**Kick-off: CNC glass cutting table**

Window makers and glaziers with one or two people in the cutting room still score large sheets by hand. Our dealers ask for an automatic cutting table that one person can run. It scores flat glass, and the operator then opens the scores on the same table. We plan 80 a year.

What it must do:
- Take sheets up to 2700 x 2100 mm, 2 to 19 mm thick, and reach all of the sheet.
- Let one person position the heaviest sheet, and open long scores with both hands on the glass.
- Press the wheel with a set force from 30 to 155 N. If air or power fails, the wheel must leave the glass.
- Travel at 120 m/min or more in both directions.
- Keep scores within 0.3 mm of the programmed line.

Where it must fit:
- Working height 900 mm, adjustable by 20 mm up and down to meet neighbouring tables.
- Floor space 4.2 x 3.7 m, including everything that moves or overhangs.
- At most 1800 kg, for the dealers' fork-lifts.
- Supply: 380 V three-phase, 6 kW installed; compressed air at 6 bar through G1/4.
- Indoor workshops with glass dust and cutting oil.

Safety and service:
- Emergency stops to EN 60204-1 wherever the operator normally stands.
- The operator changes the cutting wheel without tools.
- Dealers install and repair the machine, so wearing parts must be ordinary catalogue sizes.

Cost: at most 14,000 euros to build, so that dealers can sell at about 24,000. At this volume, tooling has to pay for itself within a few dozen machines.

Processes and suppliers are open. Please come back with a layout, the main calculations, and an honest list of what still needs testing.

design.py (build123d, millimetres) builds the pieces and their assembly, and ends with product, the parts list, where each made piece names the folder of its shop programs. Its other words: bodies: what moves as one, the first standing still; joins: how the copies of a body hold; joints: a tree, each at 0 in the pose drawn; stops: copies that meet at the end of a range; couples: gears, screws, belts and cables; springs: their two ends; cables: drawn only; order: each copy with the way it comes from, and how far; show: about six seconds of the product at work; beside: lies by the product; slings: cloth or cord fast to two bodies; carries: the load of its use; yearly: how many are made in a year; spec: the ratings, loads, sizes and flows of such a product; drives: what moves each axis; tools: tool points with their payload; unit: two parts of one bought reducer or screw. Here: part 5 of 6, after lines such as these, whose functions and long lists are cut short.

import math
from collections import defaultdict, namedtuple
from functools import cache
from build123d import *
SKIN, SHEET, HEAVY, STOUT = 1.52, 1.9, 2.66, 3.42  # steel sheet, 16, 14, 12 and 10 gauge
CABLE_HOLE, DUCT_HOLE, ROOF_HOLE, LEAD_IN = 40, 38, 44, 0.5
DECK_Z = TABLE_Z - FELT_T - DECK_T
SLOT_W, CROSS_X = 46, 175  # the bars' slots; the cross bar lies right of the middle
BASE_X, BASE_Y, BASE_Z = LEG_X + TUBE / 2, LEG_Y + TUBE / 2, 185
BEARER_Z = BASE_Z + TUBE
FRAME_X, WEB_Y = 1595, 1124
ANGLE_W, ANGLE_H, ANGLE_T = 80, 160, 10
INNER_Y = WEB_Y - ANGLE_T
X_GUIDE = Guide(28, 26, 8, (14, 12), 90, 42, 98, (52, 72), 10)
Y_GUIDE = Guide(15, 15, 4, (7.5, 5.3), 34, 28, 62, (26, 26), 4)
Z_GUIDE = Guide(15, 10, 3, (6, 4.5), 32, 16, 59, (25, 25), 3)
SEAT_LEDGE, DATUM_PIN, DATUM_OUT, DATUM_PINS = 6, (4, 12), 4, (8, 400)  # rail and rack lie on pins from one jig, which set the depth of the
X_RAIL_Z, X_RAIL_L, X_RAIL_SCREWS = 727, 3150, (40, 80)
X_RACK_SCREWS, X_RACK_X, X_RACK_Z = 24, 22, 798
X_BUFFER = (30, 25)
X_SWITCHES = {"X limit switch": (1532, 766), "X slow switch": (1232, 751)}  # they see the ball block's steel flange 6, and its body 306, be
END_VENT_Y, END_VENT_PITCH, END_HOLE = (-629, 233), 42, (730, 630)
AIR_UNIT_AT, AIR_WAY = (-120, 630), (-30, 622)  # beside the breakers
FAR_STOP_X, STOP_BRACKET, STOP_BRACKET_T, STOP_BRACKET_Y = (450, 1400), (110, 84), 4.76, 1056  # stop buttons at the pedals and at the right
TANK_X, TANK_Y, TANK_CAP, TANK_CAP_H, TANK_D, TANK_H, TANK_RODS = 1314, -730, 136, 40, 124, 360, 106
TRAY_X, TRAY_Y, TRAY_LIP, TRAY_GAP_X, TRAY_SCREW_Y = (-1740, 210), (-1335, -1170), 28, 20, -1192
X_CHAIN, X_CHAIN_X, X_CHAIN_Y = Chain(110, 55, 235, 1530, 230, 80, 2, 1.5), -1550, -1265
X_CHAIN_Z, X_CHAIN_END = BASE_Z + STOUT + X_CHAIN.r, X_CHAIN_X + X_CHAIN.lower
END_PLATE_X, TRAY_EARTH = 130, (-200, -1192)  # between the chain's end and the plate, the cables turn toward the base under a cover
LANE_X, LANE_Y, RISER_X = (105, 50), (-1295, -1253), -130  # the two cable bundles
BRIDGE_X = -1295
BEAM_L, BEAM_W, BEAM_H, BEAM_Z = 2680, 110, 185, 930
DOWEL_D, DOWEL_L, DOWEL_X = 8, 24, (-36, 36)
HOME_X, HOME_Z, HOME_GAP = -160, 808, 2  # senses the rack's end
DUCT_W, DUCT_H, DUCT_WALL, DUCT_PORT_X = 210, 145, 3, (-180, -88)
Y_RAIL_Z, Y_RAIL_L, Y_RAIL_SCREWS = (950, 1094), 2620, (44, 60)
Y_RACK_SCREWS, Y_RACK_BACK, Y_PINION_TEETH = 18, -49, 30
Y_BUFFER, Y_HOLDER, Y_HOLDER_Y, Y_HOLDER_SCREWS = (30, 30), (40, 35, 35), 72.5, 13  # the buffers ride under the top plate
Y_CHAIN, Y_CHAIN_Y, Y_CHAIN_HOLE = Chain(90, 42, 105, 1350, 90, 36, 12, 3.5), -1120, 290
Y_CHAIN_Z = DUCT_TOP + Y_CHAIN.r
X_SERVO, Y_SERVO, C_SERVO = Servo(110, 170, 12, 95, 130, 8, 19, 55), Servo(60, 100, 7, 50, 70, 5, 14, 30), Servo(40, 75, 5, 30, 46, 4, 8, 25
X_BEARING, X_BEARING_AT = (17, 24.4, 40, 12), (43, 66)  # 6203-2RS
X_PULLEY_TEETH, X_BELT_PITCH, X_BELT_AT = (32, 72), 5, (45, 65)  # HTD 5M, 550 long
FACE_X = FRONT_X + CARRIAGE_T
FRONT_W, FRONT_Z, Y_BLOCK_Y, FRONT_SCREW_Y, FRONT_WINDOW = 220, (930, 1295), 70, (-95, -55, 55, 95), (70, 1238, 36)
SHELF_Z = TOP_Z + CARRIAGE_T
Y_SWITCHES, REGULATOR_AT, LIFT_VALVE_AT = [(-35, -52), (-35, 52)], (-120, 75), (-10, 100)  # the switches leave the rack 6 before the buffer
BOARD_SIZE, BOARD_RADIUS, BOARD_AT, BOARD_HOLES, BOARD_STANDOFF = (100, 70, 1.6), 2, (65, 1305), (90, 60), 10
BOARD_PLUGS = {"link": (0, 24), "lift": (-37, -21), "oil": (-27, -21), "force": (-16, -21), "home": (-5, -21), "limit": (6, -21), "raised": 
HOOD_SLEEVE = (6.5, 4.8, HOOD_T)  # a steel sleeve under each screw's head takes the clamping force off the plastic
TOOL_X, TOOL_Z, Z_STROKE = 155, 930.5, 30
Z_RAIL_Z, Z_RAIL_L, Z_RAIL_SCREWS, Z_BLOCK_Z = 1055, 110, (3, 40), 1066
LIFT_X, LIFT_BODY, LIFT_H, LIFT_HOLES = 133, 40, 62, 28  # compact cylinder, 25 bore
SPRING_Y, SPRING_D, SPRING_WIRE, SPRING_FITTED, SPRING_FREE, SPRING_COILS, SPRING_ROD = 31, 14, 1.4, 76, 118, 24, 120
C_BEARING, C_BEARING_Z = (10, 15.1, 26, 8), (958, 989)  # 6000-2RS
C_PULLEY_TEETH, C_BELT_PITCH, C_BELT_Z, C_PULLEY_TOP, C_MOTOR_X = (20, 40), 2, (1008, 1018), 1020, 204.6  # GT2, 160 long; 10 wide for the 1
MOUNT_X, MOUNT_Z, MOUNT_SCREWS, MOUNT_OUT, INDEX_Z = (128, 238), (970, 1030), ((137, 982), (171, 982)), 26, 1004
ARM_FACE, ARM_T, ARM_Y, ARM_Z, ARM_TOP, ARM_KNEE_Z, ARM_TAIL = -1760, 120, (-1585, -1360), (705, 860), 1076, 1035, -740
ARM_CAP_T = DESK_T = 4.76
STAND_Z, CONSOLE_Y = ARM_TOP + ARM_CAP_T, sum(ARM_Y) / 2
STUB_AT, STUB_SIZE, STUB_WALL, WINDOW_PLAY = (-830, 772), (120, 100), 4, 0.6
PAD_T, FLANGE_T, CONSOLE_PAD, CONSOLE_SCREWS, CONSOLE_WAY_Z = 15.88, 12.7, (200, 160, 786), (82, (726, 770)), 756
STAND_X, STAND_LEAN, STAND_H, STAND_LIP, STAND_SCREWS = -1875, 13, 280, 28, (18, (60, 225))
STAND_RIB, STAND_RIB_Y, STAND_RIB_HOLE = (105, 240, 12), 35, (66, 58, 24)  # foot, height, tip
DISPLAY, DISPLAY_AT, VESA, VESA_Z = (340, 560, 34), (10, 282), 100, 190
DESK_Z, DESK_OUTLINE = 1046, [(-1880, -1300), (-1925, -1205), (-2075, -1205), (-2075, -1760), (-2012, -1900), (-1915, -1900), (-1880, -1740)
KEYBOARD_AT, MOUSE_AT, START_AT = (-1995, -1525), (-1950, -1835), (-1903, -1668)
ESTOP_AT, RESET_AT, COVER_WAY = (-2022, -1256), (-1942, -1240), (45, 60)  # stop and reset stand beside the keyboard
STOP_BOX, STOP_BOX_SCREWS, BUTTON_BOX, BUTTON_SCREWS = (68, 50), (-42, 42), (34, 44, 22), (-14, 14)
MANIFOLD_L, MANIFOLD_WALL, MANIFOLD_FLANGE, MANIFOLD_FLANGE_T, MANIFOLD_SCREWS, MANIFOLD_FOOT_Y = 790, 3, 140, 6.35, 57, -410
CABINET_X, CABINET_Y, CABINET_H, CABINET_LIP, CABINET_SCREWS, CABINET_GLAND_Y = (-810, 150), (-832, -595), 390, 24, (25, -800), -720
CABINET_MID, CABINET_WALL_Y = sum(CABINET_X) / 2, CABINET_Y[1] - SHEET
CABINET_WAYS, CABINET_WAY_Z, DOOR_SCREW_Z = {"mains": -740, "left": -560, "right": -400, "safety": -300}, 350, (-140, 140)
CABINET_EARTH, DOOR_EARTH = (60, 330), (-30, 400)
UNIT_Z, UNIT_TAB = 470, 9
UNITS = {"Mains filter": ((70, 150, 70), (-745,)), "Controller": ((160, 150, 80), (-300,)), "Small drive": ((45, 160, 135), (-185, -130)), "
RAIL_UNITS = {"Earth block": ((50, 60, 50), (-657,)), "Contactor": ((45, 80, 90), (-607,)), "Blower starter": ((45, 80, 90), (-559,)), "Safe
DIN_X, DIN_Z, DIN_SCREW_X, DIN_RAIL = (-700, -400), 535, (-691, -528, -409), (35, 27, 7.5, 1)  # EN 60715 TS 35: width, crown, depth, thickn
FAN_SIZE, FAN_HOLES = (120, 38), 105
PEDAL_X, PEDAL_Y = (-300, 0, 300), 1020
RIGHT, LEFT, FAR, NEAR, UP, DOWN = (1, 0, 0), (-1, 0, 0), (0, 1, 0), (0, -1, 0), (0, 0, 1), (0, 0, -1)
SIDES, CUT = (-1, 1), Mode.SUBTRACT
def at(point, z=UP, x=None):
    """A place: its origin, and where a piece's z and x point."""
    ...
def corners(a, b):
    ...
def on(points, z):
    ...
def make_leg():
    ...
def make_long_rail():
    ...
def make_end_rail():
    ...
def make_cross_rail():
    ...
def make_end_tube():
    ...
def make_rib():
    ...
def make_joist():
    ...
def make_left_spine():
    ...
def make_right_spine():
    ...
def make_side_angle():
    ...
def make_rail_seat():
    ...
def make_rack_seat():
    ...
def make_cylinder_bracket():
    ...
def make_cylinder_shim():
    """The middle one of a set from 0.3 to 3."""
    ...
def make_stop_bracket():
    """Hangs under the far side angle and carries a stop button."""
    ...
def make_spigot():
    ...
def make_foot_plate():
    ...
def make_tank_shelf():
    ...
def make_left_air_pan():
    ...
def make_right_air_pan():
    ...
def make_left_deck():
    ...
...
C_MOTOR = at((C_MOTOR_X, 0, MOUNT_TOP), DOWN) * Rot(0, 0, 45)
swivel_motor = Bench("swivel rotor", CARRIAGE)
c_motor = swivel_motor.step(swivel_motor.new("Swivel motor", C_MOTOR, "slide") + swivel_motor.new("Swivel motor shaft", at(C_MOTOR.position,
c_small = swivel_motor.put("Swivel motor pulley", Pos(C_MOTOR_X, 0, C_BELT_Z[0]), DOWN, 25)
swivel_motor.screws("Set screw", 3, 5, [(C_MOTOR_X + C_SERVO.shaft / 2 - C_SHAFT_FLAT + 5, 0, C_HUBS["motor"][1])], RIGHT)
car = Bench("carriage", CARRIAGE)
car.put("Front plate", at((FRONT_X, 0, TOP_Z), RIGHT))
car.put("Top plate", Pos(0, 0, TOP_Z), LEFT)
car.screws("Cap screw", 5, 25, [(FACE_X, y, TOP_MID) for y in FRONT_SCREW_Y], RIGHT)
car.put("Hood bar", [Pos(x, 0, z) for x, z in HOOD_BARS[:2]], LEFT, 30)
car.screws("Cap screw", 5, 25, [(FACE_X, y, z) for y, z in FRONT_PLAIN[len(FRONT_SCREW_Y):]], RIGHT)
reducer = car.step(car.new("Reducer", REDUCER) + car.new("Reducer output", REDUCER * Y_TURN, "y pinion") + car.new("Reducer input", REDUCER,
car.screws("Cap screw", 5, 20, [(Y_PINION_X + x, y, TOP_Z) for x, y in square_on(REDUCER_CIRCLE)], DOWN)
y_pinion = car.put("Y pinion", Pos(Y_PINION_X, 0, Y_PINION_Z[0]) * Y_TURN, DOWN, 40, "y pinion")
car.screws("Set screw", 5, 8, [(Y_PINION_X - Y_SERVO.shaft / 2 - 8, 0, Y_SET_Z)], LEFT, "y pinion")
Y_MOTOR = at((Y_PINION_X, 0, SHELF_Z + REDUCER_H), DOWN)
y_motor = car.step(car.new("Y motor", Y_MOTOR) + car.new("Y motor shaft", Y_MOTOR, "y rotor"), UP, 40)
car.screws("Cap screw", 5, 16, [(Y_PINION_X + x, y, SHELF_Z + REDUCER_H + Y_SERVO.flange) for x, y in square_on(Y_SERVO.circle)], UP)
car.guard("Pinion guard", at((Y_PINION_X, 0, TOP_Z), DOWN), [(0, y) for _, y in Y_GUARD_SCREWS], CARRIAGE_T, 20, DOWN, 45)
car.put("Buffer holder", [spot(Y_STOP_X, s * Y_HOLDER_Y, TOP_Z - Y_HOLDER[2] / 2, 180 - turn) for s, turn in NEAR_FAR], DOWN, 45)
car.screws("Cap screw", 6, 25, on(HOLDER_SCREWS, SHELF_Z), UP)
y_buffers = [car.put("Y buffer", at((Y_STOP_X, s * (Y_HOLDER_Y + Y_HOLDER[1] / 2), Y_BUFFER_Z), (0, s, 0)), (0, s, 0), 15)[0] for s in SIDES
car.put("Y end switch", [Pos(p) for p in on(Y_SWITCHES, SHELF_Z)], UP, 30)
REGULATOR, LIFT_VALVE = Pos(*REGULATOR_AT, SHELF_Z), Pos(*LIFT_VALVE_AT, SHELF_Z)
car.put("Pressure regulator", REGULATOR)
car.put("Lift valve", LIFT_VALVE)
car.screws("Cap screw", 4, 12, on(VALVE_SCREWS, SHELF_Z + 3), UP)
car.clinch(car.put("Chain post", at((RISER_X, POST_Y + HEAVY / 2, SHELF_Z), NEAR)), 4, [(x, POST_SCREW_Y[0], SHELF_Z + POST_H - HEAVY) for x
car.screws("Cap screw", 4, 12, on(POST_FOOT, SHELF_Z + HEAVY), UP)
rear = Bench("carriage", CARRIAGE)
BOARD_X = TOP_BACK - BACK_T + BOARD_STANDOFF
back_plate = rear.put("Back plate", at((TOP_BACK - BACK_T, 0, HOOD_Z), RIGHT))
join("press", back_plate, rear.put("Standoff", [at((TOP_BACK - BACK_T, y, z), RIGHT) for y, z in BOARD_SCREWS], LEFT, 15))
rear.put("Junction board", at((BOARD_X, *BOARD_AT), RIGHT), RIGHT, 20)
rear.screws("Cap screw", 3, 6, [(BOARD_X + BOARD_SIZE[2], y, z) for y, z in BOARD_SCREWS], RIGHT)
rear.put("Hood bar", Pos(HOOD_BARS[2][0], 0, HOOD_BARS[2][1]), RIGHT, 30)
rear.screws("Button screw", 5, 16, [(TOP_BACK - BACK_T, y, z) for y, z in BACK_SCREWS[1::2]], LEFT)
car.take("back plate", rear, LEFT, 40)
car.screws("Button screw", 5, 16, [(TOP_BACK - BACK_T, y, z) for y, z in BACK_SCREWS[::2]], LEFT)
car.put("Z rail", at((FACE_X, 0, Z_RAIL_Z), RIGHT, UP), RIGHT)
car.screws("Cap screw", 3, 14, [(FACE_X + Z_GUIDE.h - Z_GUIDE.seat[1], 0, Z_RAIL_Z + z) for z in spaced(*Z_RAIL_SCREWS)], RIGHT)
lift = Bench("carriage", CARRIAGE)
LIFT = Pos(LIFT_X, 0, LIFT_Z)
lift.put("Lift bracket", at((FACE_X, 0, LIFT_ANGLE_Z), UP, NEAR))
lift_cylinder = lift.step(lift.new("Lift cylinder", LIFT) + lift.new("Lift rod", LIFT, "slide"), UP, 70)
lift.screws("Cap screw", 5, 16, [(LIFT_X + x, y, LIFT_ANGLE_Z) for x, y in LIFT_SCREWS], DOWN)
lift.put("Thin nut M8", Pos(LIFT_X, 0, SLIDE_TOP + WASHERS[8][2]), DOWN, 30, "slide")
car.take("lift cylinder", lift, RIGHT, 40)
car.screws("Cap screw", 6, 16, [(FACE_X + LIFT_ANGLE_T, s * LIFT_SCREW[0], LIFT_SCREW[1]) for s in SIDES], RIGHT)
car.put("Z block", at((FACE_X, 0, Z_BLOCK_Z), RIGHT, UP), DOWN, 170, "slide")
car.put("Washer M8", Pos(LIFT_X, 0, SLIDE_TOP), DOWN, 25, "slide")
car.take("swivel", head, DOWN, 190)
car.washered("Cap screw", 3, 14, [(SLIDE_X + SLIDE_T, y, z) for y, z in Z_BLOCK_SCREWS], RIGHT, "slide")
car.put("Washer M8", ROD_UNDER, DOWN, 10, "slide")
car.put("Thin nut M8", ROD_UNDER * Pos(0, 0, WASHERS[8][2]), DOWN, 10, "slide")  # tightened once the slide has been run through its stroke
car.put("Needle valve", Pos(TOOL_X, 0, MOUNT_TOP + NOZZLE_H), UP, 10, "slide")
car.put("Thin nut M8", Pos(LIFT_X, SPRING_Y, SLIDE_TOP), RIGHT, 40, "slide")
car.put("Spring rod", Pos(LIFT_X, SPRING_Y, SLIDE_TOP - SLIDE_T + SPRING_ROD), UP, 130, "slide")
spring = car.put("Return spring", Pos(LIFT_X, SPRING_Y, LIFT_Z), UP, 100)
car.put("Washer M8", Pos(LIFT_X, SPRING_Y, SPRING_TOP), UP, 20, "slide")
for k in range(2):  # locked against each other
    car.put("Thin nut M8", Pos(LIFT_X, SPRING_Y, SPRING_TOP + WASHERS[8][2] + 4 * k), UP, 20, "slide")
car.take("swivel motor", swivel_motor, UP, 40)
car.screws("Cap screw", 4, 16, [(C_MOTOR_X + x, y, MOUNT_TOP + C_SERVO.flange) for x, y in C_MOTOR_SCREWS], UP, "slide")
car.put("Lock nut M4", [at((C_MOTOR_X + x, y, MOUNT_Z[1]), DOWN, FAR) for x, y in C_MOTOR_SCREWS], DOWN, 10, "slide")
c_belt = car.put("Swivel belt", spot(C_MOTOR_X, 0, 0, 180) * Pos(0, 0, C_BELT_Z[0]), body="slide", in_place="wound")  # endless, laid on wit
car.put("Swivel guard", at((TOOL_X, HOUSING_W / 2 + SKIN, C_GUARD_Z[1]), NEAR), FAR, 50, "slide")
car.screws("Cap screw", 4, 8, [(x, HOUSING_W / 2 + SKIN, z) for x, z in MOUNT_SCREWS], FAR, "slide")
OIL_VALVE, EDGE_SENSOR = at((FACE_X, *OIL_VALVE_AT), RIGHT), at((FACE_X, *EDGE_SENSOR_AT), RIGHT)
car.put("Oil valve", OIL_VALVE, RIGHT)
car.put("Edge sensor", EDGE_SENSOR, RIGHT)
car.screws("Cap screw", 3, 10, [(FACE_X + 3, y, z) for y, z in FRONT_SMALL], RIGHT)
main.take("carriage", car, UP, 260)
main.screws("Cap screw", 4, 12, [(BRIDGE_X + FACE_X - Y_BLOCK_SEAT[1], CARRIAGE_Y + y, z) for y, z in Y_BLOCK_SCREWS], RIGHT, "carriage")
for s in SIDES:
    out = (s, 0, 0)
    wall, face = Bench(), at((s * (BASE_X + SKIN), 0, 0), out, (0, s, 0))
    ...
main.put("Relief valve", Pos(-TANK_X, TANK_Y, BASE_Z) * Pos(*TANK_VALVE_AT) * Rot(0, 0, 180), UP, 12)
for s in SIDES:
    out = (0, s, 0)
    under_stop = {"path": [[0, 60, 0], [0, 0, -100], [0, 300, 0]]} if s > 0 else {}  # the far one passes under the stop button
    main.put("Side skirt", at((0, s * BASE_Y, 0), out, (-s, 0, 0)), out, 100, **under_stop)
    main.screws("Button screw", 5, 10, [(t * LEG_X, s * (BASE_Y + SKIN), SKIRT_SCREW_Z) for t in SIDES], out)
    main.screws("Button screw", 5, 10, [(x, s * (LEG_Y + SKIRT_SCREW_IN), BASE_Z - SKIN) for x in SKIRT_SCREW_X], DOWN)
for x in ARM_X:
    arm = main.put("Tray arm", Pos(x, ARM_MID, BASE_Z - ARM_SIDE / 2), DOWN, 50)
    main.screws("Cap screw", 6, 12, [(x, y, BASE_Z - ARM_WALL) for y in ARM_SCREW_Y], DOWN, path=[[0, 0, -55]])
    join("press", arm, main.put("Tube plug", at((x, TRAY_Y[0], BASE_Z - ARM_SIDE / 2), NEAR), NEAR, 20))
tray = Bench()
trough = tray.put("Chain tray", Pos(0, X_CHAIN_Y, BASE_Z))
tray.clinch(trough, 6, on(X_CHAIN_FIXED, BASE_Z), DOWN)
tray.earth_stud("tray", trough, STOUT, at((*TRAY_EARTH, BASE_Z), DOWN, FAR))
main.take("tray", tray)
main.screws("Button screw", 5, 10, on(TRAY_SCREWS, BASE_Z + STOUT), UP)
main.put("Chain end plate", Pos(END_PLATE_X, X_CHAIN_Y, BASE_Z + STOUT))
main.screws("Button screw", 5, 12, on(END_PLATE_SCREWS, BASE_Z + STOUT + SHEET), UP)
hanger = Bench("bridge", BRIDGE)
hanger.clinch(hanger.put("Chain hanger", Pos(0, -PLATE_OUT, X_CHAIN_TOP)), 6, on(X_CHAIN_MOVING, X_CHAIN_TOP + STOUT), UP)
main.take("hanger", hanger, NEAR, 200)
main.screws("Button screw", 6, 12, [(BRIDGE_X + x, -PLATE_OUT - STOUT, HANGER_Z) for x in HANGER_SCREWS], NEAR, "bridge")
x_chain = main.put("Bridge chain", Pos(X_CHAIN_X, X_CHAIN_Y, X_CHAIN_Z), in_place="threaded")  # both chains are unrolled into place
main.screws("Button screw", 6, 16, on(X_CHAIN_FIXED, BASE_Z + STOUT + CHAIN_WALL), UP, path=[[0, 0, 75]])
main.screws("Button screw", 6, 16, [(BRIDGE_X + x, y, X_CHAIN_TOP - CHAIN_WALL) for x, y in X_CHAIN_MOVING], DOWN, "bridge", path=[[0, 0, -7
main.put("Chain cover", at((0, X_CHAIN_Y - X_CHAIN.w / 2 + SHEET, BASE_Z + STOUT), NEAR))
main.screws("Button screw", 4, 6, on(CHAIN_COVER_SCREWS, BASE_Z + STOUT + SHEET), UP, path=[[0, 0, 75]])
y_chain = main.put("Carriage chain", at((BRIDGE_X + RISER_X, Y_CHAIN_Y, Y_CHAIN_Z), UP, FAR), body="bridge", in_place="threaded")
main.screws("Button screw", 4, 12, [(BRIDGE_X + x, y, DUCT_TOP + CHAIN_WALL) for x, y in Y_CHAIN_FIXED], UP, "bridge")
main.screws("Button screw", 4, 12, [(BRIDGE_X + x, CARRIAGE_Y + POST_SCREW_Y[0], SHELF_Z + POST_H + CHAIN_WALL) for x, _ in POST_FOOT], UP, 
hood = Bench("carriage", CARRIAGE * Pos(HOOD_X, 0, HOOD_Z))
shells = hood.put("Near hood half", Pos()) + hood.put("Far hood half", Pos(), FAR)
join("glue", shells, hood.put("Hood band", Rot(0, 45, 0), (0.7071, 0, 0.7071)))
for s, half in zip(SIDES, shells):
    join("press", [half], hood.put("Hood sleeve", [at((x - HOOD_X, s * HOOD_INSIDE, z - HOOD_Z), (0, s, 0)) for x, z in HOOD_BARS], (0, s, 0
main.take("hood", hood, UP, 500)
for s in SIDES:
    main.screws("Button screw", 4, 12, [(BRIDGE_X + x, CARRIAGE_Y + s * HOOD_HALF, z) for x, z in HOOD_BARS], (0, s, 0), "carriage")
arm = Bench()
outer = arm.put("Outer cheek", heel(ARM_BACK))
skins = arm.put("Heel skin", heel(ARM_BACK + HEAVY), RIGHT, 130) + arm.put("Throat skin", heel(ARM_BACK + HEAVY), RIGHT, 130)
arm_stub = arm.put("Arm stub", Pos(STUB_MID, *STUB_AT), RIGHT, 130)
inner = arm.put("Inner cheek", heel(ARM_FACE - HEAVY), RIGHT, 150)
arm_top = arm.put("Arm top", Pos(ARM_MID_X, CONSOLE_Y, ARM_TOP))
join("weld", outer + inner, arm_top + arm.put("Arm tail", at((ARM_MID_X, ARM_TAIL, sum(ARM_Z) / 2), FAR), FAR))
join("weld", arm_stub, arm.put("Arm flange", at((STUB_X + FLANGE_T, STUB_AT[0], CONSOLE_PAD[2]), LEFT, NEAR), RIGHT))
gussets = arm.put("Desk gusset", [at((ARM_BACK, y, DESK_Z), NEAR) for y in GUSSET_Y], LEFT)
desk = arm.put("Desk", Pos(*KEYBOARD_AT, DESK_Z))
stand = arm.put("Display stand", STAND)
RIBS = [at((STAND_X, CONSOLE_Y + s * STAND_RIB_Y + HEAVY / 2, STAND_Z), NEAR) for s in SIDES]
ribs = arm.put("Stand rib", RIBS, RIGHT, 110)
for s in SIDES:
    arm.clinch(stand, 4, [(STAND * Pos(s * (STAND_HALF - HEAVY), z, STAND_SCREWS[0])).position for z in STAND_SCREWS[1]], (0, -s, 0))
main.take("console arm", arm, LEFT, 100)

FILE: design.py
main.screws("Cap screw", 10, 30, [(-FRAME_X, STUB_AT[0] + y, CONSOLE_PAD[2] + z) for y, z in CONSOLE_HOLES], RIGHT)
join("snap", ribs[1:], main.put("Rib grommet", RIBS[1] * Pos(*STAND_RIB_HOLE[:2], 0), FAR, 110))
STAND_BACK = tuple(STAND.z_axis.direction)
case, gasket, screen = (main.new(name, STAND * Pos(*DISPLAY_AT, z)) for name, z in (("Display", 0), ("Screen gasket", -DISPLAY[2]), ("Screen", -DISPLAY[2])))
main.step(case + gasket + screen, back(STAND_BACK), 40)
join("glue", gasket, case + screen)
main.screws("Cap screw", 4, 10, [(STAND * Pos(x, VESA_Z + y, HEAVY)).position for x, y in corners(VESA, VESA)], STAND_BACK)
cover = Bench()
COVER_GROMMET = COVER * at((-(ARM_Y[1] - ARM_Y[0]) / 2, *COVER_WAY[::-1]), RIGHT)
join("snap", cover.put("Stand cover", COVER), cover.put("Cover grommet", COVER_GROMMET, FAR, 10))
main.take("stand cover", cover, RIGHT, 130)
for s in SIDES:
    main.screws("Button screw", 4, 8, [(STAND * Pos(s * (STAND_HALF + SKIN + 0.3), z, STAND_SCREWS[0])).position for z in STAND_SCREWS[1]], (0, s, 0))
DESK_TOP = DESK_Z + DESK_T
join("rests", main.put("Keyboard", Pos(*KEYBOARD_AT, DESK_TOP)) + main.put("Mouse", Pos(*MOUSE_AT, DESK_TOP)), desk)
START, RESET = Pos(*START_AT, DESK_TOP), spot(*RESET_AT, DESK_TOP, 90)
main.put("Start button", START, UP, 8)
main.put("Reset button", RESET, UP, 8)
main.screws("Button screw", 4, 10, on(DESK_SCREWS, DESK_Z), DOWN)
STOP_BOXES = [spot(*ESTOP_AT, DESK_TOP, -90), *(at((x, STOP_BRACKET_Y + STOP_BRACKET_T, DECK_Z - ANGLE_H - STOP_BRACKET[1] / 2), FAR) for x in FAR_STOP_X)]
for place in STOP_BOXES:
    way = tuple(place.z_axis.direction)
    main.step(main.new("Stop box", place) + main.new("Stop button", place * Pos(0, 0, STOP_BOX[1])), way, 120)
    main.screws("Button screw", 4, 10, [(place * Pos(x, 0, 4)).position for x in STOP_BOX_SCREWS], way)
pedals = main.put("Pedal", [Pos(x, PEDAL_Y, 0) for x in PEDAL_X], FAR, 300)


# ======== Cables and hoses


def eased(body, points, radius):
    """Stations (body, point, direction) along straight runs joined by arcs. A name among the points changes the body from there on; a fourth number is that corner's radius."""
    nodes = []
    for p in points:
        if isinstance(p, str):
            body = p
        else:
            nodes.append((body, Vector(*tuple(p)[:3]), p[3] if len(tuple(p)) > 3 else radius))
    ways = [(b[1] - a[1]).normalized() for a, b in zip(nodes, nodes[1:])]
    stations = [(nodes[0][0], nodes[0][1], ways[0])]
    for (body, p, r), a, b in zip(nodes[1:], ways, ways[1:]):
        half = math.radians(a.get_angle(b)) / 2
        if half > 0.01:
            apex = p + (b - a).normalized() * r * (1 / math.cos(half) - 1)
            stations += [(body, p - a * r * math.tan(half), a), *[(body, apex, (a + b).normalized())] * (r > 60), (body, p + b * r * math.tan(half), b)]
    stations.append((nodes[-1][0], nodes[-1][1], ways[-1]))
    return [s for s, before in zip(stations, [None, *stations]) if not before or (s[1] - before[1]).length > 1]


def lane(stations, k, r=9.5):
    """The k-th of seven strands of a round bundle; a half number lies outside, between two others."""
    side = Vector(r * (k > 0), 0, 0).rotate(Axis((0, 0, 0), -stations[0][2]), 60 * k)
    out = []
    for (body, p, way), before in zip(stations, [stations[0], *stations]):
        if (turn := before[2].get_angle(way)) > 0.5:
            side = side.rotate(Axis((0, 0, 0), before[2].cross(way)), turn)
        out.append((body, p + side, way))
    return out


CABLES, BLACK, BLUE, CLEAR_HOSE, EARTH = [], "black rubber", "#2a5fb0 plastic", "#d8d2a8 plastic", "#8fb02a plastic"


def cable(d, finish, points, body="frame", trunk=None, tail=()):
    """points lead to the trunk's start, and tail on from its end; a number in their place is a straight lead of that length."""
    r = 3.2 * d
    if trunk:
        (_, start, into), (last, end, away) = trunk[0], trunk[-1]
        before = eased(body, [*points[:-1], start - into * points[-1], start], r)
        stations = before[:-1] + trunk + eased(last, [end, end + away * tail[0], *tail[1:]], r)[1:]
    else:
        stations = eased(body, points, r)
    digits = lambda v, n: [round(u, n) + 0 for u in v]
    CABLES.append({"d": d, "finish": finish, "through": [[b, digits(p, 1), digits(w, 3)] for b, p, w in stations]})


def terminal(unit, which=0, depth=50, aside=0):
    (_, high, _), xs = (UNITS | RAIL_UNITS)[unit]
    return xs[which] + aside, CABINET_WALL_Y - depth, UNIT_Z if unit in UNITS else DIN_Z - high / 2


def under(point, drop):
    return point[0], point[1], UNIT_Z - drop


def within(place, point):
    return (place * Pos(*point)).position


def aboard(x, y, z):
    return within(CARRIAGE, (x, y, z))


def port(place, point):
    return within(CARRIAGE * place, point)


def board_plug(name, lead=0):
    return aboard(BOARD_X + BOARD_SIZE[2] + lead, BOARD_AT[0] + BOARD_PLUGS[name][0], BOARD_AT[1] + BOARD_PLUGS[name][1])


def main_chain(k):
    """From the cabinet's floor, under the base, through the large chain and both its strain reliefs, and back over the hanger."""
    x, y, r, low = LANE_X[k], LANE_Y[k], X_CHAIN.r - X_CHAIN.h / 2, BASE_Z - 26
    turn = X_CHAIN_X + X_CHAIN.upper + 5 + BUNDLE_R
    return [(x, CABINET_GLAND_Y, BEARER_Z + 15), (x, CABINET_GLAND_Y, low), (x, -BASE_Y - 50, low), (x, TRAY_Y[1] + 40, X_CHAIN_Z - r), (x, y, X_CHAIN_Z - r),
            (X_CHAIN_X - r, y, X_CHAIN_Z - r, r), "bridge", (X_CHAIN_X - r, y, X_CHAIN_Z + r, r), (turn, y, X_CHAIN_Z + r), (turn, y, RETURN_Z)]


RISER, LOOP_R, BUNDLE_R = BRIDGE_X + RISER_X, Y_CHAIN.r - Y_CHAIN.h / 2, 36
RETURN_Z = X_CHAIN_TOP - X_CHAIN.h / 2 + 2 * BUNDLE_R
to_head = eased("frame", [*main_chain(0), (RISER, LANE_Y[0], RETURN_Z), (RISER, LANE_Y[0], BEAM_Z + 72), (RISER, Y_CHAIN_HOLE, BEAM_Z + 72), (RISER, Y_CHAIN_HOLE, Y_CHAIN_Z - LOOP_R),
                          (RISER, Y_CHAIN_Y - LOOP_R, Y_CHAIN_Z - LOOP_R, LOOP_R), "carriage", (RISER, Y_CHAIN_Y - LOOP_R, Y_CHAIN_Z + LOOP_R, LOOP_R), (RISER, Y_CHAIN_Y + Y_CHAIN.upper, Y_CHAIN_Z + LOOP_R)], BUNDLE_R)
to_near = eased("frame", [*main_chain(1), (RISER + 60, LANE_Y[1], RETURN_Z)], BUNDLE_R)
to_far = eased("frame", [*main_chain(1), (RISER, LANE_Y[1], RETURN_Z), (RISER, LANE_Y[1], BEAM_Z + 42), (RISER, FAR_RISER_Y, BEAM_Z + 42), (RISER, FAR_RISER_Y, BEAM_Z - 15)], BUNDLE_R)
WINDOW_Y, WINDOW_Z = FRONT_WINDOW[:2]

# Motors and encoders
for s, trunk, lanes in ((-1, to_near, (1, 2, 3)), (1, to_far, (4, 5, 6))):
    for plug, k, d, depth in zip(x_drive[s]["plugs"], lanes, (9, 7), (150, 100)):
        start = terminal("X drive", int(s > 0), depth)
        cable(d, BLACK, [start, under(start, 35), 45], trunk=lane(trunk, k), tail=[38, (RISER + 22, plug.Y, plug.Z), plug])
    start, switch = terminal("Controller", 0, 40, 60 + 8 * s), Vector(BRIDGE_X + HOME_X, s * (PLATE_OUT + SWITCH_SIZES[12][1]), HOME_Z)
    cable(4, BLACK, [start, under(start, 115), 55], trunk=lane(trunk, lanes[2]), tail=[25 if s > 0 else 90, switch + Vector(0, s * 40, s * 45), switch + Vector(0, s * 40, 0), switch])
for plug, k, depth in zip(servo_plugs(Y_SERVO), (1, 2), (115, 80)):
    start, end = terminal("Small drive", 1, depth), port(Y_MOTOR, plug)
    cable(7, BLACK, [start, under(start, 90), 80], trunk=lane(to_head, k), tail=[65, end - Vector(35, 0, 0), end])
for plug, k, depth, y in zip(servo_plugs(C_SERVO), (3, 4), (115, 80), (WINDOW_Y + 7, WINDOW_Y - 7)):
    start, end = terminal("Small drive", 0, depth), port(C_MOTOR, plug)
    cable(6, BLACK, [start, under(start, 100), 70], trunk=lane(to_head, k),
          tail=[75 + y, aboard(20, y, WINDOW_Z + 6), aboard(C_MOTOR_X + 30, y, WINDOW_Z + 6), "slide", end + Vector(0, 0, 50), end])

# Head signals, air and oil
start = terminal("Controller", 0, 60, 30)
cable(8, BLACK, [start, under(start, 125), 45], trunk=lane(to_head, 0), tail=[70, board_plug("link", 75), board_plug("link")])
air_out, oil_out = within(VALVE_BLOCK, VALVE_BLOCK_PORTS["head"]), Vector(-TANK_X, TANK_Y, BASE_Z) + Vector(*TANK_PORTS["bottom"])

inlet, outlet, plug = (port(REGULATOR, p) for p, _ in REGULATOR_PORTS)
cable(6, BLUE, [air_out, (760, air_out.Y, air_out.Z), (760, -560, BASE_Z - 30), (LANE_X[0] + 5, -560, BASE_Z - 30), 90], trunk=lane(to_head, 5)[2:], tail=[60, inlet - Vector(0, 55, 0), inlet])
oil_in, oil_feed, oil_plug = (port(OIL_VALVE, p) for p, _ in OIL_VALVE_PORTS)
cable(4, CLEAR_HOSE, [oil_out, oil_out + Vector(0, 40, 0), (oil_out.X, oil_out.Y + 40, BASE_Z - 35), (LANE_X[0], oil_out.Y + 40, BASE_Z - 35), 70], trunk=lane(to_head, 6)[2:],
      tail=[75 + WINDOW_Y, aboard(20, WINDOW_Y, WINDOW_Z + 12), aboard(FACE_X + 25, WINDOW_Y, WINDOW_Z + 12), oil_in + Vector(0, 0, 40), oil_in])
valve_in, valve_plug, valve_out = (port(LIFT_VALVE, p) for p, _ in LIFT_VALVE_PORTS)
lift_port, nozzle, reed = port(LIFT, LIFT_PORT), aboard(TOOL_X, 0, MOUNT_TOP + NOZZLE_H + NEEDLE_H), port(LIFT, LIFT_REED)
home, limit = (aboard(x, y, SHELF_Z + SWITCH_SIZES[12][1]) for x, y in Y_SWITCHES)
index, edge = aboard(TOOL_X, MOUNT_Y - SWITCH_SIZES[5][1], INDEX_Z), port(EDGE_SENSOR, EDGE_SENSOR_PORT)
up = lambda p, h: p + Vector(0, 0, h)
cable(4, BLUE, [outlet, outlet + Vector(20, 0, 0), outlet + Vector(20, 0, 45), up(valve_in, 39), valve_in], "carriage")
cable(4, BLUE, [valve_out, up(valve_out, 28), aboard(50, WINDOW_Y, WINDOW_Z - 11), aboard(185, WINDOW_Y, WINDOW_Z - 11), lift_port + Vector(24, 0, 0), lift_port], "carriage")
cable(4, CLEAR_HOSE, [oil_feed, oil_feed + Vector(45, 0, 0), oil_feed + Vector(45, 0, 70), "slide", up(nozzle, 24), nozzle], "carriage")
for name, way in {"lift": [board_plug("lift", 60), up(valve_plug, 70), valve_plug], "force": [board_plug("force", 40), up(plug, 50), plug], "home": [board_plug("home", 40), up(home, 90), home],
                  "limit": [board_plug("limit", 40), up(limit, 90), limit],
                  "oil": [board_plug("oil", 60), aboard(20, WINDOW_Y + 9, WINDOW_Z - 4), aboard(165, WINDOW_Y + 9, WINDOW_Z - 4), oil_plug + Vector(33, 0, 0), oil_plug],
                  "raised": [board_plug("raised", 40), aboard(-60, -WINDOW_Y + 8, WINDOW_Z), aboard(LIFT_X, -WINDOW_Y + 8, WINDOW_Z), up(reed, 40), reed],
                  "index": [board_plug("index", 40), aboard(-60, -WINDOW_Y, WINDOW_Z + 8), aboard(TOOL_X + 30, -WINDOW_Y, WINDOW_Z + 8), "slide", index - Vector(0, 45, 0), index],
                  "edge": [board_plug("edge", 40), aboard(-60, -WINDOW_Y - 8, WINDOW_Z), aboard(FACE_X + 25, -WINDOW_Y - 8, WINDOW_Z), up(edge, 40), edge]}.items():
    cable(3.5, BLACK, [board_plug(name), *way], "carriage")


def from_cabinet(start, way, k=0, drop=None):
    """From a terminal out through one of the back wall's glands."""
    x, z = CABINET_WAYS[way] + 9.5 * math.cos(k * math.pi / 3) * (k > 0), CABINET_WAY_Z + 9.5 * math.sin(k * math.pi / 3) * (k > 0)
    return [start, under(start, drop or 55), (x, CABINET_WALL_Y - 85, z), (x, CABINET_Y[1] + 65 + 6 * k, z)]


def to_console(start, way, k, aside, rise=0):
    """Out through the left skirt, and up inside the console's arm."""
    y, z, x = aside - END_HOLE[0], rise + END_HOLE[1], ARM_MID_X + 12 + aside
    return [*from_cabinet(start, way, k), (-900, -520, 400 + rise), (-1060, y, z), (-1330, y, z), (-1500, STUB_AT[0] + aside, CONSOLE_WAY_Z + rise),
            (x, STUB_AT[0] + aside, CONSOLE_WAY_Z + rise), (x, CONSOLE_Y + rise, CONSOLE_WAY_Z + 20 + rise, 200)]


def through_end(s, aside, rise):
    """Out through an end skirt's grommet: the left one's near, the right one's far."""
    return [(s * x, s * END_HOLE[0] + aside, END_HOLE[1] + rise) for x in (1060, 1330)]


# Mains: the lead and the servo branch are 5 x 2.5 mm2, the blower's branch 4 x 1.5, the supply's 3 x 1
switch_in, switch_out = (within(MAIN_SWITCH, point) for point in SWITCH_GLANDS.values())
breaker_in, breaker_out = (within(BREAKER, point) for point in BREAKER_GLANDS)
cable(13, BLACK, [switch_in, (switch_in.X, switch_in.Y, 7), (switch_in.X, PEDAL_Y + 60, 7)])
cable(13, BLACK, [switch_out, switch_out + Vector(80, 0, 0), breaker_in + Vector(80, 0, 0), breaker_in])
to_breaker = eased("frame", [(CABINET_WAYS["mains"], CABINET_Y[1], CABINET_WAY_Z), (CABINET_WAYS["mains"], -400, CABINET_WAY_Z), (-900, -100, CABINET_WAY_Z), breaker_out + Vector(200, 0, 0), breaker_out + Vector(10, 0, 0)], 55)
cable(13, BLACK, [terminal("Mains filter", 0, 55), 57], trunk=lane(to_breaker, 3, 6), tail=[10])
for d, finish, start, k, lead in ((9, BLACK, terminal("Blower starter", 0, 25), 6, 90), (7, BLACK, terminal("Power supply", 0, 20), 1.2, 120), (5, EARTH, terminal("Earth block", 0, 15, -16), 4.8, 75)):
    cable(d, finish, [start, under(start, 75), lead], trunk=lane(to_breaker, k, 8.5), tail=[10])
blower_plug = within(BLOWER, BLOWER_PLUG)
cable(9, BLACK, [*from_cabinet(terminal("Blower starter", 0, 70), "right"), (blower_plug.X, -480, blower_plug.Z), blower_plug])

# Console and stop buttons
display_plug, cover_way, start_plug = within(STAND, (0, 90, 0)), COVER_GROMMET.position, within(START, BUTTON_PLUG)
desk_stop, pedal_stop, end_stop = ([within(place, point) for point in STOP_BOX_PLUGS] for place in STOP_BOXES)
keyboard_plug = Vector(KEYBOARD_AT[0] + 66, CONSOLE_Y + 150, DESK_TOP + 8)
cable(8, BLACK, [*to_console(terminal("Controller", 0, 60, -60), "left", 1, 6), (ARM_MID_X + 17, CONSOLE_Y, display_plug.Z - 12), display_plug])
cable(7, BLACK, [*to_console(terminal("Safety relay", 0, 100), "safety", 0, -4), *((cover_way.X, y, cover_way.Z + 3) for y in (CONSOLE_Y, desk_stop[1].Y)), desk_stop[1] + Vector(110, 0, 0), desk_stop[1]])
cable(4, BLACK, [desk_stop[0], within(RESET, BUTTON_PLUG)])
cable(4, BLACK, [*to_console(terminal("Controller", 0, 50, -10), "safety", 3, -8, -9), (cover_way.X, CONSOLE_Y - 9, cover_way.Z - 4), (cover_way.X, desk_stop[1].Y - 12, cover_way.Z - 4),
                 (STAND_X, desk_stop[1].Y - 12, DESK_TOP + 3), (start_plug.X, desk_stop[1].Y - 12, DESK_TOP + 3), (start_plug.X, start_plug.Y + 60, DESK_TOP + 3), start_plug])
cable(6, BLACK, [*from_cabinet(terminal("Safety relay", 0, 80), "safety", 1), (-300, -480, 620), *through_end(1, 0, -6), up(end_stop[1], -60), end_stop[1]])
cable(6, BLACK, [end_stop[0], up(end_stop[0], -35), up(pedal_stop[1], -35), pedal_stop[1]])
cable(4, BLACK, [keyboard_plug, keyboard_plug + Vector(32, 0, 0), within(STAND, (150, 2, -DISPLAY[2] / 2)) - Vector(3, 0, 12), within(STAND, (150, 2, -DISPLAY[2] / 2))])

# Pedals, valves and switches
for k, x in enumerate(PEDAL_X):
    cable(5, BLACK, [*from_cabinet(terminal("Controller", 0, 25, -40 + 12 * k), "right", k + 1), (-300 + 12 * k, -400, CABINET_WAY_Z), (-300 + 12 * k, 200, 12), (x, 700, 12), (x, PEDAL_Y - 55, 12)])
dump_in, dump_out, dump_plug = (within(DUMP_VALVE, p) for p, _ in DUMP_VALVE_PORTS)
for d, start, way, k, end, lead in ((6, terminal("Controller", 0, 45, -14), "right", 4, within(VALVE_BLOCK, VALVE_BLOCK_PORTS["plug"]), (-90, 0, 0)), (4, terminal("Safety relay", 0, 65, 12), "safety", 2, dump_plug, (0, 0, 35))):
    cable(d, BLACK, [*from_cabinet(start, way, k), (800, -540, 450), end + Vector(*lead) - Vector(130, 0, 0), end + Vector(*lead), end])
AIR_WAY_Y, pressure_plug = -AIR_WAY[0], within(AIR_UNIT, AIR_UNIT_PORTS["switch"])
cable(4, BLACK, [*from_cabinet(terminal("Controller", 0, 45, -26), "left", 4), (-900, -400, 520), *((x, AIR_WAY_Y, AIR_WAY[1] + 8) for x in (-1100, pressure_plug.X)),
                 (pressure_plug.X, AIR_WAY_Y, pressure_plug.Z + 40), up(pressure_plug, 40), pressure_plug])
for way, ram, via in (("left", RAMS["long bar"][0], (-930, -24, 600)), ("right", RAMS["cross bar"][0], (CROSS_X + 24, -540, 600))):
    cable(3.5, BLACK, [*from_cabinet(terminal("Controller", 0, 15, -20 if way == "left" else 0), way, 6), via, within(ram, Vector(*RAM_REED) + Vector(70, 0, 0)), within(ram, RAM_REED)])
for s, k, via in ((-1, 3, (-900, -540, 450)), (1, 5, (-560, -480, 640))):
    for (x, z), way, strand, aside in zip(X_SWITCHES.values(), ("left", "safety"), (k, 4 + (s > 0)), (0, 7)):
        switch = Vector(s * x, s * (INNER_Y - SWITCH_SIZES[12][1]), z)
        cable(4, BLACK, [*from_cabinet(terminal("Controller", 0, 70 - aside, -50 + 4 * s), way, strand), up(Vector(via), aside), *through_end(s, aside, 10), switch - Vector(0, s * 80, 0), switch])

def to_lug(name, lead=40):
    return [within(LUGS[name], Vector(LUG_END) + Vector(lead, 0, 4)), within(LUGS[name], LUG_END)]


# Earth leads, 6 mm2
earth = [terminal("Earth block", 0, depth, aside) for depth in (15, 38) for aside in (-16, 0, 16)]
cable(5, EARTH, [earth[1], under(earth[1], 40), *to_lug("cabinet")])
cable(5, EARTH, [earth[5], under(earth[5], 150), (DOOR_EARTH[0] + 110, CABINET_Y[0] + 25, BEARER_Z + 35), *to_lug("door", 90)])
cable(5, EARTH, [*from_cabinet(earth[3], "left", 2, 62), *to_lug("frame")])
cable(5, EARTH, [*to_lug("frame to skirt")[::-1], (-1100, 600, 450), *to_lug("skirt")])
cable(5, EARTH, [*to_lug("frame to tray", 78)[::-1], *((TRAY_EARTH[0], y, BASE_Z - 15) for y in (MANIFOLD_FOOT_Y, TRAY_Y[1] + 150)), *to_lug("tray")])
cable(5, EARTH, [*to_lug("plate to duct", 58)[::-1], *to_lug("duct")], "bridge")
near_lug, far_lug = (to_lug(f"{name} plate", 35) for name in ENDS.values())
cable(5, EARTH, [earth[4], under(earth[4], 60), 60], trunk=lane(to_near, 0), tail=[112, near_lug[0] + Vector(-25, -10, -40), *near_lug])
cable(5, EARTH, [earth[2], under(earth[2], 75), 50], trunk=lane(to_far, 5.5, 13.2), tail=[25, far_lug[0] + Vector(-25, 15, 10), *far_lug])

# Inside the cabinet: each X drive has a phase in 2.5 mm2, and the small drives share the third in 1.5
fan_plug = within(FAN, (0, FAN_SIZE[0] / 2, 20))
for d, a, b, drop in ((11, terminal("Mains filter", 0, 22, 15), terminal("Contactor", 0, 20), 45), (9, terminal("Contactor", 0, 78, 10), terminal("X drive", 1, 60), 48),
                      (9, terminal("Contactor", 0, 66, -10), terminal("X drive", 0, 60), 60), (8, terminal("Contactor", 0, 50, 10), terminal("Small drive", 1, 50), 36),
                      (8, terminal("Small drive", 1, 30), terminal("Small drive", 0, 30), 30),
                      (4, terminal("Power supply", 0, 60), terminal("Controller", 0, 65, -72), 25), (4, terminal("Power supply", 0, 90), terminal("Safety relay", 0, 90, 12), 25),
                      (4, terminal("Safety relay", 0, 35, -12), terminal("Contactor", 0, 35, 12), 15), (5, terminal("Safety relay", 0, 45, 12), terminal("Controller", 0, 45, -72), 18),
                      (4, terminal("Safety relay", 0, 108, 12), terminal("Small drive", 0, 100), 15), (4, terminal("Small drive", 0, 128), terminal("Small drive", 1, 128), 15),
                      (4, terminal("Small drive", 1, 100), terminal("X drive", 0, 125), 15), (4, terminal("X drive", 0, 125, 20), terminal("X drive", 1, 125), 15),
                      (4, terminal("Controller", 0, 30, -70), terminal("Blower starter", 0, 45), 32),
                      (4, terminal("Controller", 0, 15, 70), terminal("Small drive", 0, 12), 20), (4, terminal("Small drive", 0, 60), terminal("Small drive", 1, 65), 20),
                      (4, terminal("Small drive", 1, 12), terminal("X drive", 0, 12), 20), (4, terminal("X drive", 0, 12, 20), terminal("X drive", 1, 12), 20)):
    cable(d, BLACK, [a, under(a, drop), under(b, drop), b])
cable(4, BLACK, [terminal("Power supply", 0, 105), under(terminal("Power supply", 0, 105), 85), under(tuple(fan_plug), 85), fan_plug])

# Compressed air
unit_in, unit_out, block_in, block_oil = *(within(AIR_UNIT, AIR_UNIT_PORTS[n]) for n in ("in", "out")), *(within(VALVE_BLOCK, VALVE_BLOCK_PORTS[n]) for n in ("in", "oil"))
tank_top = lambda s, k: Vector(s * TANK_X, TANK_Y, BASE_Z) + Vector(*TANK_PORTS["top"][k])
cable(10, BLUE, [*((unit_in.X - 70, y, 5) for y in (PEDAL_Y + 60, unit_in.Y)), unit_in - Vector(70, 0, 0), unit_in])  # G1/4 inlet
to_receiver = [unit_out, unit_out - Vector(35, 0, 0), *((x, AIR_WAY_Y, AIR_WAY[1] - 5) for x in (unit_out.X - 35, -1100)), (-900, -390, 560), (700, -390, 560)]
for k, way in enumerate((to_receiver, [dump_in, dump_in - Vector(70, 0, 0)])):
    z = END_HOLE[1] - 6 + 12 * k
    cable(8, BLUE, [*way, (dump_in.X - 140 + 70 * k, -END_HOLE[0] - 30, z), (1150, -END_HOLE[0], z), (tank_top(1, k).X, TANK_Y, z), tank_top(1, k)])
cable(8, BLUE, [dump_out, dump_out - Vector(75, 0, 0), block_in - Vector(75, 0, 60), block_in - Vector(75, 0, 0), block_in])
cable(6, BLUE, [block_oil, (820, block_oil.Y, block_oil.Z), (700, -420, 560), (-900, -420, 560), (-1060, TANK_Y, END_HOLE[1] - 10), (tank_top(-1, 0).X, TANK_Y, END_HOLE[1] - 10), tank_top(-1, 0)])
for ram, ports, via in zip(RAMS["long bar"][:2] + RAMS["cross bar"] + RAMS["long bar"][2:], BAR_PORTS, ((700, 0), None, None, None, None)):
    for k, (p, q) in enumerate(zip(ports, RAM_PORTS)):
        start, end, lead = within(VALVE_BLOCK, p), within(ram, q), within(ram, Vector(*q) + Vector(30 + 15 * k, 0, 0))
        corner = [(760, start.Y, start.Z), (*via, start.Z)] if via else [(lead.X, start.Y, start.Z)]
        cable(6, BLUE, [start, *corner, (lead.X, lead.Y, start.Z), lead, end])


def copies(name, shape):
    return [place * shape for place in PLACES[name]]


if __name__ == "__main__":
    assembly = Compound(children=[
        *copies("Leg", make_leg()),  # Leg
        *copies("Foot plate", make_foot_plate()),  # Foot plate
        *copies("Long rail", make_long_rail()),  # Long rail
        *copies("End rail", make_end_rail()),  # End rail
        *copies("Tank shelf", make_tank_shelf()),  # Tank shelf
        *copies("Cylinder bracket", make_cylinder_bracket()),  # Cylinder bracket
        *copies("Cross rail", make_cross_rail()),  # Cross rail
        *copies("Left air pan", make_left_air_pan()),  # Left air pan
        *copies("Spigot", make_spigot()),  # Spigot
        *copies("Left spine", make_left_spine()),  # Left spine
        *copies("Rib", make_rib()),  # Rib
        *copies("Joist", make_joist()),  # Joist
        *copies("Right air pan", make_right_air_pan()),  # Right air pan
        *copies("Right spine", make_right_spine()),  # Right spine
        *copies("End tube", make_end_tube()),  # End tube
        *copies("Side angle", make_side_angle()),  # Side angle
        *copies("Rail seat", make_rail_seat()),  # Rail seat
        *copies("Rack seat", make_rack_seat()),  # Rack seat
        *copies("Stop bracket", make_stop_bracket()),  # Stop bracket
        *copies("Console pad", make_console_pad()),  # Console pad
        *copies("Levelling foot", make_levelling_foot()),  # Levelling foot
        *copies("Foot pad", make_foot_pad()),  # Foot pad
        *copies("Nut M20", make_nut(*NUTS["ISO4032 M20"])),  # Nut M20
        *copies("Cylinder shim", make_cylinder_shim()),  # Cylinder shim
        *copies("Bar cylinder", make_bar_cylinder()),  # Bar cylinder
        *copies("Bar piston", make_bar_piston()),  # Bar piston
        *copies("Cross carrier", make_cross_carrier()),  # Cross carrier
        *copies("Crossing cheek", make_crossing_cheek()),  # Crossing cheek
        *copies("Clevis", make_clevis()),  # Clevis
        *copies("Clevis pin", make_clevis_pin()),  # Clevis pin
        *copies("Retaining clip", make_clip()),  # Retaining clip
        *copies("Long carrier", make_long_carrier()),  # Long carrier
        *copies("Long bar", make_long_bar()),  # Long bar
        *copies("Pan screw 4.8x19", make_pan_screw(4.8, 19)),  # Pan screw 4.8x19
        *copies("Cross bar", make_cross_bar()),  # Cross bar
        *copies("Blower", make_blower()),  # Blower
        *copies("Washer M6", ring(*WASHERS[6])),  # Washer M6
        *copies("Blower filter", make_blower_filter()),  # Blower filter
        *copies("Manifold", make_manifold()),  # Manifold
        *copies("Manifold flange", make_manifold_flange()),  # Manifold flange
        *copies("Manifold foot", make_manifold_foot()),  # Manifold foot
        *copies("Hose clamp", make_hose_clamp()),  # Hose clamp
        *copies("Air hose", make_air_hose()),  # Air hose
        *copies("Valve panel", make_valve_panel()),  # Valve panel
        *copies("Dump valve", make_dump_valve()),  # Dump valve
        *copies("Valve block", make_valve_block()),  # Valve block
        *copies("Cabinet shell", make_cabinet_shell()),  # Cabinet shell
        *copies("Clinch nut M4", make_clinch_nut(4)),  # Clinch nut M4
        *copies("Cabinet side", make_cabinet_side()),  # Cabinet side
        *copies("Earth stud", make_stud(6, 12)),  # Earth stud
        *copies("Earth lug", make_earth_lug()),  # Earth lug
        *copies("Lock nut M6", make_lock_nut(6)),  # Lock nut M6
        *copies("Fan", make_fan()),  # Fan
        *copies("Cabinet filter", make_cabinet_filter()),  # Cabinet filter

        *copies("Mains filter", make_unit("Mains filter")),  # Mains filter
        *copies("Controller", make_unit("Controller")),  # Controller
        *copies("Small drive", make_unit("Small drive")),  # Small drive
        *copies("X drive", make_unit("X drive")),  # X drive
        *copies("DIN rail", make_din_rail()),  # DIN rail
        *copies("Earth block", make_rail_unit("Earth block")),  # Earth block
        *copies("Contactor", make_rail_unit("Contactor")),  # Contactor
        *copies("Blower starter", make_rail_unit("Blower starter")),  # Blower starter
        *copies("Safety relay", make_rail_unit("Safety relay")),  # Safety relay
        *copies("Power supply", make_rail_unit("Power supply")),  # Power supply
        *copies("Cable gland", make_cable_gland()),  # Cable gland
        *copies("Gland nut", make_gland_nut()),  # Gland nut
        *copies("Cabinet door", make_cabinet_door()),  # Cabinet door
        *copies("Datum pin", make_dowel(*DATUM_PIN)),  # Datum pin
        *copies("X rail", make_rail(X_GUIDE, X_RAIL_L, X_RAIL_SCREWS)),  # X rail
        *copies("X rack", make_rack(X_RACK_SCREWS)),  # X rack
        *copies("X block", make_ball_block(X_GUIDE)),  # X block
        *copies("X limit switch", make_proximity_switch(12, SWITCH_REACH["limit"])),  # X limit switch
        *copies("X slow switch", make_proximity_switch(12, SWITCH_REACH["slow"])),  # X slow switch
        *copies("Stop flange", make_stop_flange()),  # Stop flange
        *copies("Stop holder", make_stop_holder()),  # Stop holder
        *copies("X buffer", make_buffer(X_BUFFER)),  # X buffer
        *copies("Left deck", make_left_deck()),  # Left deck
        *copies("Right deck", make_right_deck()),  # Right deck
        *copies("End filler", make_end_filler()),  # End filler
        *copies("Side filler", make_side_filler()),  # Side filler
        *copies("Middle filler", make_middle_filler()),  # Middle filler
        *copies("Left felt", make_left_felt()),  # Left felt
        *copies("Right felt", make_right_felt()),  # Right felt
        *copies("End trim", make_end_trim()),  # End trim
        *copies("Side trim", make_side_trim()),  # Side trim
        *copies("Pinion shaft", make_pinion_shaft()),  # Pinion shaft
        *copies("Key", make_key()),  # Key
        *copies("X pinion pulley", make_x_pinion_pulley()),  # X pinion pulley
        *copies("Pulley spacer", make_pulley_spacer()),  # Pulley spacer
        *copies("Cartridge", make_cartridge()),  # Cartridge
        *copies("Outer ring 6203", make_outer_ring(X_BEARING)),  # Outer ring 6203
        *copies("Inner ring 6203", make_inner_ring(X_BEARING)),  # Inner ring 6203
        *copies("Bearing spacer", make_bearing_spacer()),  # Bearing spacer
        *copies("Shaft washer", make_shaft_washer()),  # Shaft washer
        *copies("Near side plate", make_near_side_plate()),  # Near side plate
        *copies("Dowel", make_dowel(DOWEL_D, DOWEL_L)),  # Dowel
        *copies("X motor", make_servo(X_SERVO)),  # X motor
        *copies("X motor shaft", make_servo_shaft(X_SERVO)),  # X motor shaft
        *copies("Nut M8", make_nut(*NUTS["ISO4032 M8"])),  # Nut M8
        *copies("X motor pulley", make_x_motor_pulley()),  # X motor pulley
        *copies("X belt", make_belt(X_PULLEY_TEETH, X_BELT_PITCH, BELT_SPAN, X_BELT_AT)),  # X belt
        *copies("Near front guard", make_near_front_guard()),  # Near front guard
        *copies("Insert M4", make_insert()),  # Insert M4
        *copies("Near rear guard", make_near_rear_guard()),  # Near rear guard
        *copies("X home switch", make_proximity_switch(12, SWITCH_REACH["X"])),  # X home switch
        *copies("Block pad", make_block_pad()),  # Block pad
        *copies("Far side plate", make_far_side_plate()),  # Far side plate
        *copies("Far front guard", make_far_front_guard()),  # Far front guard
        *copies("Far rear guard", make_far_rear_guard()),  # Far rear guard
        *copies("Beam", make_beam()),  # Beam
        *copies("Y rail", make_rail(Y_GUIDE, Y_RAIL_L, Y_RAIL_SCREWS)),  # Y rail
        *copies("Y rack", make_rack(Y_RACK_SCREWS)),  # Y rack
        *copies("Y block", make_ball_block(Y_GUIDE)),  # Y block
        *copies("Stop post", make_stop_post()),  # Stop post
        *copies("Saddle", make_saddle()),  # Saddle
        *copies("Washer M8", ring(*WASHERS[8])),  # Washer M8
        *copies("Cable duct", make_cable_duct()),  # Cable duct
        *copies("Duct grommet", make_grommet(DUCT_HOLE, DUCT_WALL)),  # Duct grommet
        *copies("Roof grommet", make_grommet(ROOF_HOLE, DUCT_WALL)),  # Roof grommet
        *copies("End cap", make_end_cap()),  # End cap
        *copies("Spindle housing", make_spindle_housing()),  # Spindle housing
        *copies("Outer ring 6000", make_outer_ring(C_BEARING)),  # Outer ring 6000
        *copies("Inner ring 6000", make_inner_ring(C_BEARING)),  # Inner ring 6000
        *copies("Spindle spacer", make_spindle_spacer()),  # Spindle spacer
        *copies("Housing spacer", make_housing_spacer()),  # Housing spacer
        *copies("Bearing cover", make_bearing_cover()),  # Bearing cover
        *copies("Spindle", make_spindle()),  # Spindle
        *copies("Pulley sleeve", make_pulley_sleeve()),  # Pulley sleeve
        *copies("Spindle pulley", make_spindle_pulley()),  # Spindle pulley
        *copies("Spindle nut", make_nut(*NUTS["ISO4035 M10x0.75"])),  # Spindle nut
        *copies("Index flag", make_index_flag()),  # Index flag
        *copies("Wheel holder", make_wheel_holder()),  # Wheel holder
        *copies("Cutting wheel", make_cutting_wheel()),  # Cutting wheel
        *copies("Ball plunger", make_ball_plunger()),  # Ball plunger
        *copies("Lift slide", make_lift_slide()),  # Lift slide
        *copies("Motor mount", make_motor_mount()),  # Motor mount
        *copies("Oil nozzle", make_oil_nozzle()),  # Oil nozzle
        *copies("Needle valve", make_needle_valve()),  # Needle valve
        *copies("Index switch", make_proximity_switch(5, SWITCH_REACH["C"])),  # Index switch
        *copies("Swivel motor", make_servo(C_SERVO)),  # Swivel motor
        *copies("Swivel motor shaft", make_servo_shaft(C_SERVO)),  # Swivel motor shaft
        *copies("Swivel motor pulley", make_swivel_motor_pulley()),  # Swivel motor pulley
        *copies("Front plate", make_front_plate()),  # Front plate
        *copies("Top plate", make_top_plate()),  # Top plate
        *copies("Hood bar", make_hood_bar()),  # Hood bar
        *copies("Reducer", make_reducer()),  # Reducer
        *copies("Reducer output", make_reducer_output()),  # Reducer output
        *copies("Reducer input", make_reducer_input()),  # Reducer input
        *copies("Y pinion", make_y_pinion()),  # Y pinion
        *copies("Y motor", make_servo(Y_SERVO)),  # Y motor
        *copies("Y motor shaft", make_servo_shaft(Y_SERVO)),  # Y motor shaft
        *copies("Pinion guard", make_pinion_guard()),  # Pinion guard
        *copies("Buffer holder", make_buffer_holder()),  # Buffer holder
        *copies("Y buffer", make_buffer(Y_BUFFER)),  # Y buffer
        *copies("Y end switch", make_proximity_switch(12, SWITCH_REACH["Y"])),  # Y end switch
        *copies("Pressure regulator", make_pressure_regulator()),  # Pressure regulator
        *copies("Lift valve", make_lift_valve()),  # Lift valve
        *copies("Chain post", make_chain_post()),  # Chain post
        *copies("Back plate", make_back_plate()),  # Back plate
        *copies("Standoff", ring(4.2, 3, BOARD_STANDOFF)),  # Standoff
        *copies("Junction board", make_junction_board()),  # Junction board
        *copies("Z rail", make_rail(Z_GUIDE, Z_RAIL_L, Z_RAIL_SCREWS)),  # Z rail
        *copies("Lift bracket", make_lift_bracket()),  # Lift bracket
        *copies("Lift cylinder", make_lift_cylinder()),  # Lift cylinder
        *copies("Lift rod", make_lift_rod()),  # Lift rod
        *copies("Thin nut M8", make_nut(*NUTS["ISO4035 M8"])),  # Thin nut M8
        *copies("Z block", make_ball_block(Z_GUIDE)),  # Z block
        *copies("Washer M3", ring(*WASHERS[3])),  # Washer M3
        *copies("Spring rod", make_rod(8, SPRING_ROD)),  # Spring rod
        *copies("Return spring", make_return_spring()),  # Return spring
        *copies("Lock nut M4", make_lock_nut(4)),  # Lock nut M4
        *copies("Swivel belt", make_belt(C_PULLEY_TEETH, C_BELT_PITCH, C_MOTOR_X - TOOL_X, (0, C_BELT_Z[1] - C_BELT_Z[0]))),  # Swivel belt
        *copies("Swivel guard", make_swivel_guard()),  # Swivel guard
        *copies("Oil valve", make_oil_valve()),  # Oil valve
        *copies("Edge sensor", make_edge_sensor()),  # Edge sensor
        *copies("Supply skirt", make_supply_skirt()),  # Supply skirt
        *copies("End skirt", make_end_skirt()),  # End skirt
        *copies("Skirt grommet", make_grommet(CABLE_HOLE, SKIN)),  # Skirt grommet
        *copies("Oil tank caps", make_tank_caps(TANK_TAP)),  # Oil tank caps
        *copies("Oil tank tube", make_tank_tube()),  # Oil tank tube
        *copies("Nut M10", make_nut(*NUTS["ISO4032 M10"])),  # Nut M10
        *copies("Air receiver caps", make_tank_caps()),  # Air receiver caps
        *copies("Air receiver tube", make_tank_tube()),  # Air receiver tube
        *copies("Relief valve", make_relief_valve()),  # Relief valve
        *copies("Main switch", make_main_switch()),  # Main switch
        *copies("Breaker", make_breaker_box()),  # Breaker
        *copies("Air unit", make_air_unit()),  # Air unit
        *copies("Lock nut M5", make_lock_nut(5)),  # Lock nut M5
        *copies("Side skirt", make_side_skirt()),  # Side skirt
        *copies("Tray arm", make_tray_arm()),  # Tray arm
        *copies("Tube plug", make_tube_plug()),  # Tube plug
        *copies("Chain tray", make_chain_tray()),  # Chain tray
        *copies("Clinch nut M6", make_clinch_nut(6)),  # Clinch nut M6
        *copies("Chain end plate", make_chain_end_plate()),  # Chain end plate
        *copies("Chain hanger", make_chain_hanger()),  # Chain hanger
        *copies("Bridge chain", make_bridge_chain()),  # Bridge chain
        *copies("Chain cover", make_chain_cover()),  # Chain cover
        *copies("Carriage chain", make_carriage_chain()),  # Carriage chain
        *copies("Near hood half", make_near_hood_half()),  # Near hood half
        *copies("Far hood half", make_far_hood_half()),  # Far hood half
        *copies("Hood band", make_hood_band()),  # Hood band
        *copies("Hood sleeve", ring(*HOOD_SLEEVE, 0.3)),  # Hood sleeve
        *copies("Outer cheek", make_outer_cheek()),  # Outer cheek
        *copies("Heel skin", make_heel_skin()),  # Heel skin
        *copies("Throat skin", make_throat_skin()),  # Throat skin
        *copies("Arm stub", make_arm_stub()),  # Arm stub
        *copies("Inner cheek", make_inner_cheek()),  # Inner cheek
        *copies("Arm top", make_arm_top()),  # Arm top
        *copies("Arm tail", make_arm_tail()),  # Arm tail
        *copies("Arm flange", make_arm_flange()),  # Arm flange
        *copies("Desk gusset", make_desk_gusset()),  # Desk gusset
        *copies("Desk", make_desk()),  # Desk
        *copies("Display stand", make_display_stand()),  # Display stand
        *copies("Stand rib", make_stand_rib()),  # Stand rib
        *copies("Rib grommet", make_grommet(STAND_RIB_HOLE[2], HEAVY)),  # Rib grommet
        *copies("Display", make_display()),  # Display
        *copies("Screen gasket", make_screen_gasket()),  # Screen gasket
        *copies("Screen", make_screen()),  # Screen
        *copies("Stand cover", make_stand_cover()),  # Stand cover
        *copies("Cover grommet", make_grommet(STAND_RIB_HOLE[2], SKIN)),  # Cover grommet
        *copies("Stop box", make_stop_box()),  # Stop box
        *copies("Stop button", make_stop_button()),  # Stop button
        *copies("Keyboard", make_keyboard()),  # Keyboard
        *copies("Mouse", make_mouse()),  # Mouse
        *copies("Start button", make_desk_button()),  # Start button
        *copies("Reset button", make_desk_button()),  # Reset button
        *copies("Pedal", make_pedal()),  # Pedal
        *copies("Button screw M4x6", make_button_screw(4, 6)),  # Button screw M4x6
        *copies("Button screw M4x8", make_button_screw(4, 8)),  # Button screw M4x8
        *copies("Button screw M4x10", make_button_screw(4, 10)),  # Button screw M4x10
        *copies("Button screw M4x12", make_button_screw(4, 12)),  # Button screw M4x12
        *copies("Button screw M4x20", make_button_screw(4, 20)),  # Button screw M4x20
        *copies("Button screw M4x25", make_button_screw(4, 25)),  # Button screw M4x25
        *copies("Button screw M5x10", make_button_screw(5, 10)),  # Button screw M5x10
        *copies("Button screw M5x12", make_button_screw(5, 12)),  # Button screw M5x12
        *copies("Button screw M5x16", make_button_screw(5, 16)),  # Button screw M5x16
        *copies("Button screw M5x20", make_button_screw(5, 20)),  # Button screw M5x20
        *copies("Button screw M6x10", make_button_screw(6, 10)),  # Button screw M6x10
        *copies("Button screw M6x12", make_button_screw(6, 12)),  # Button screw M6x12
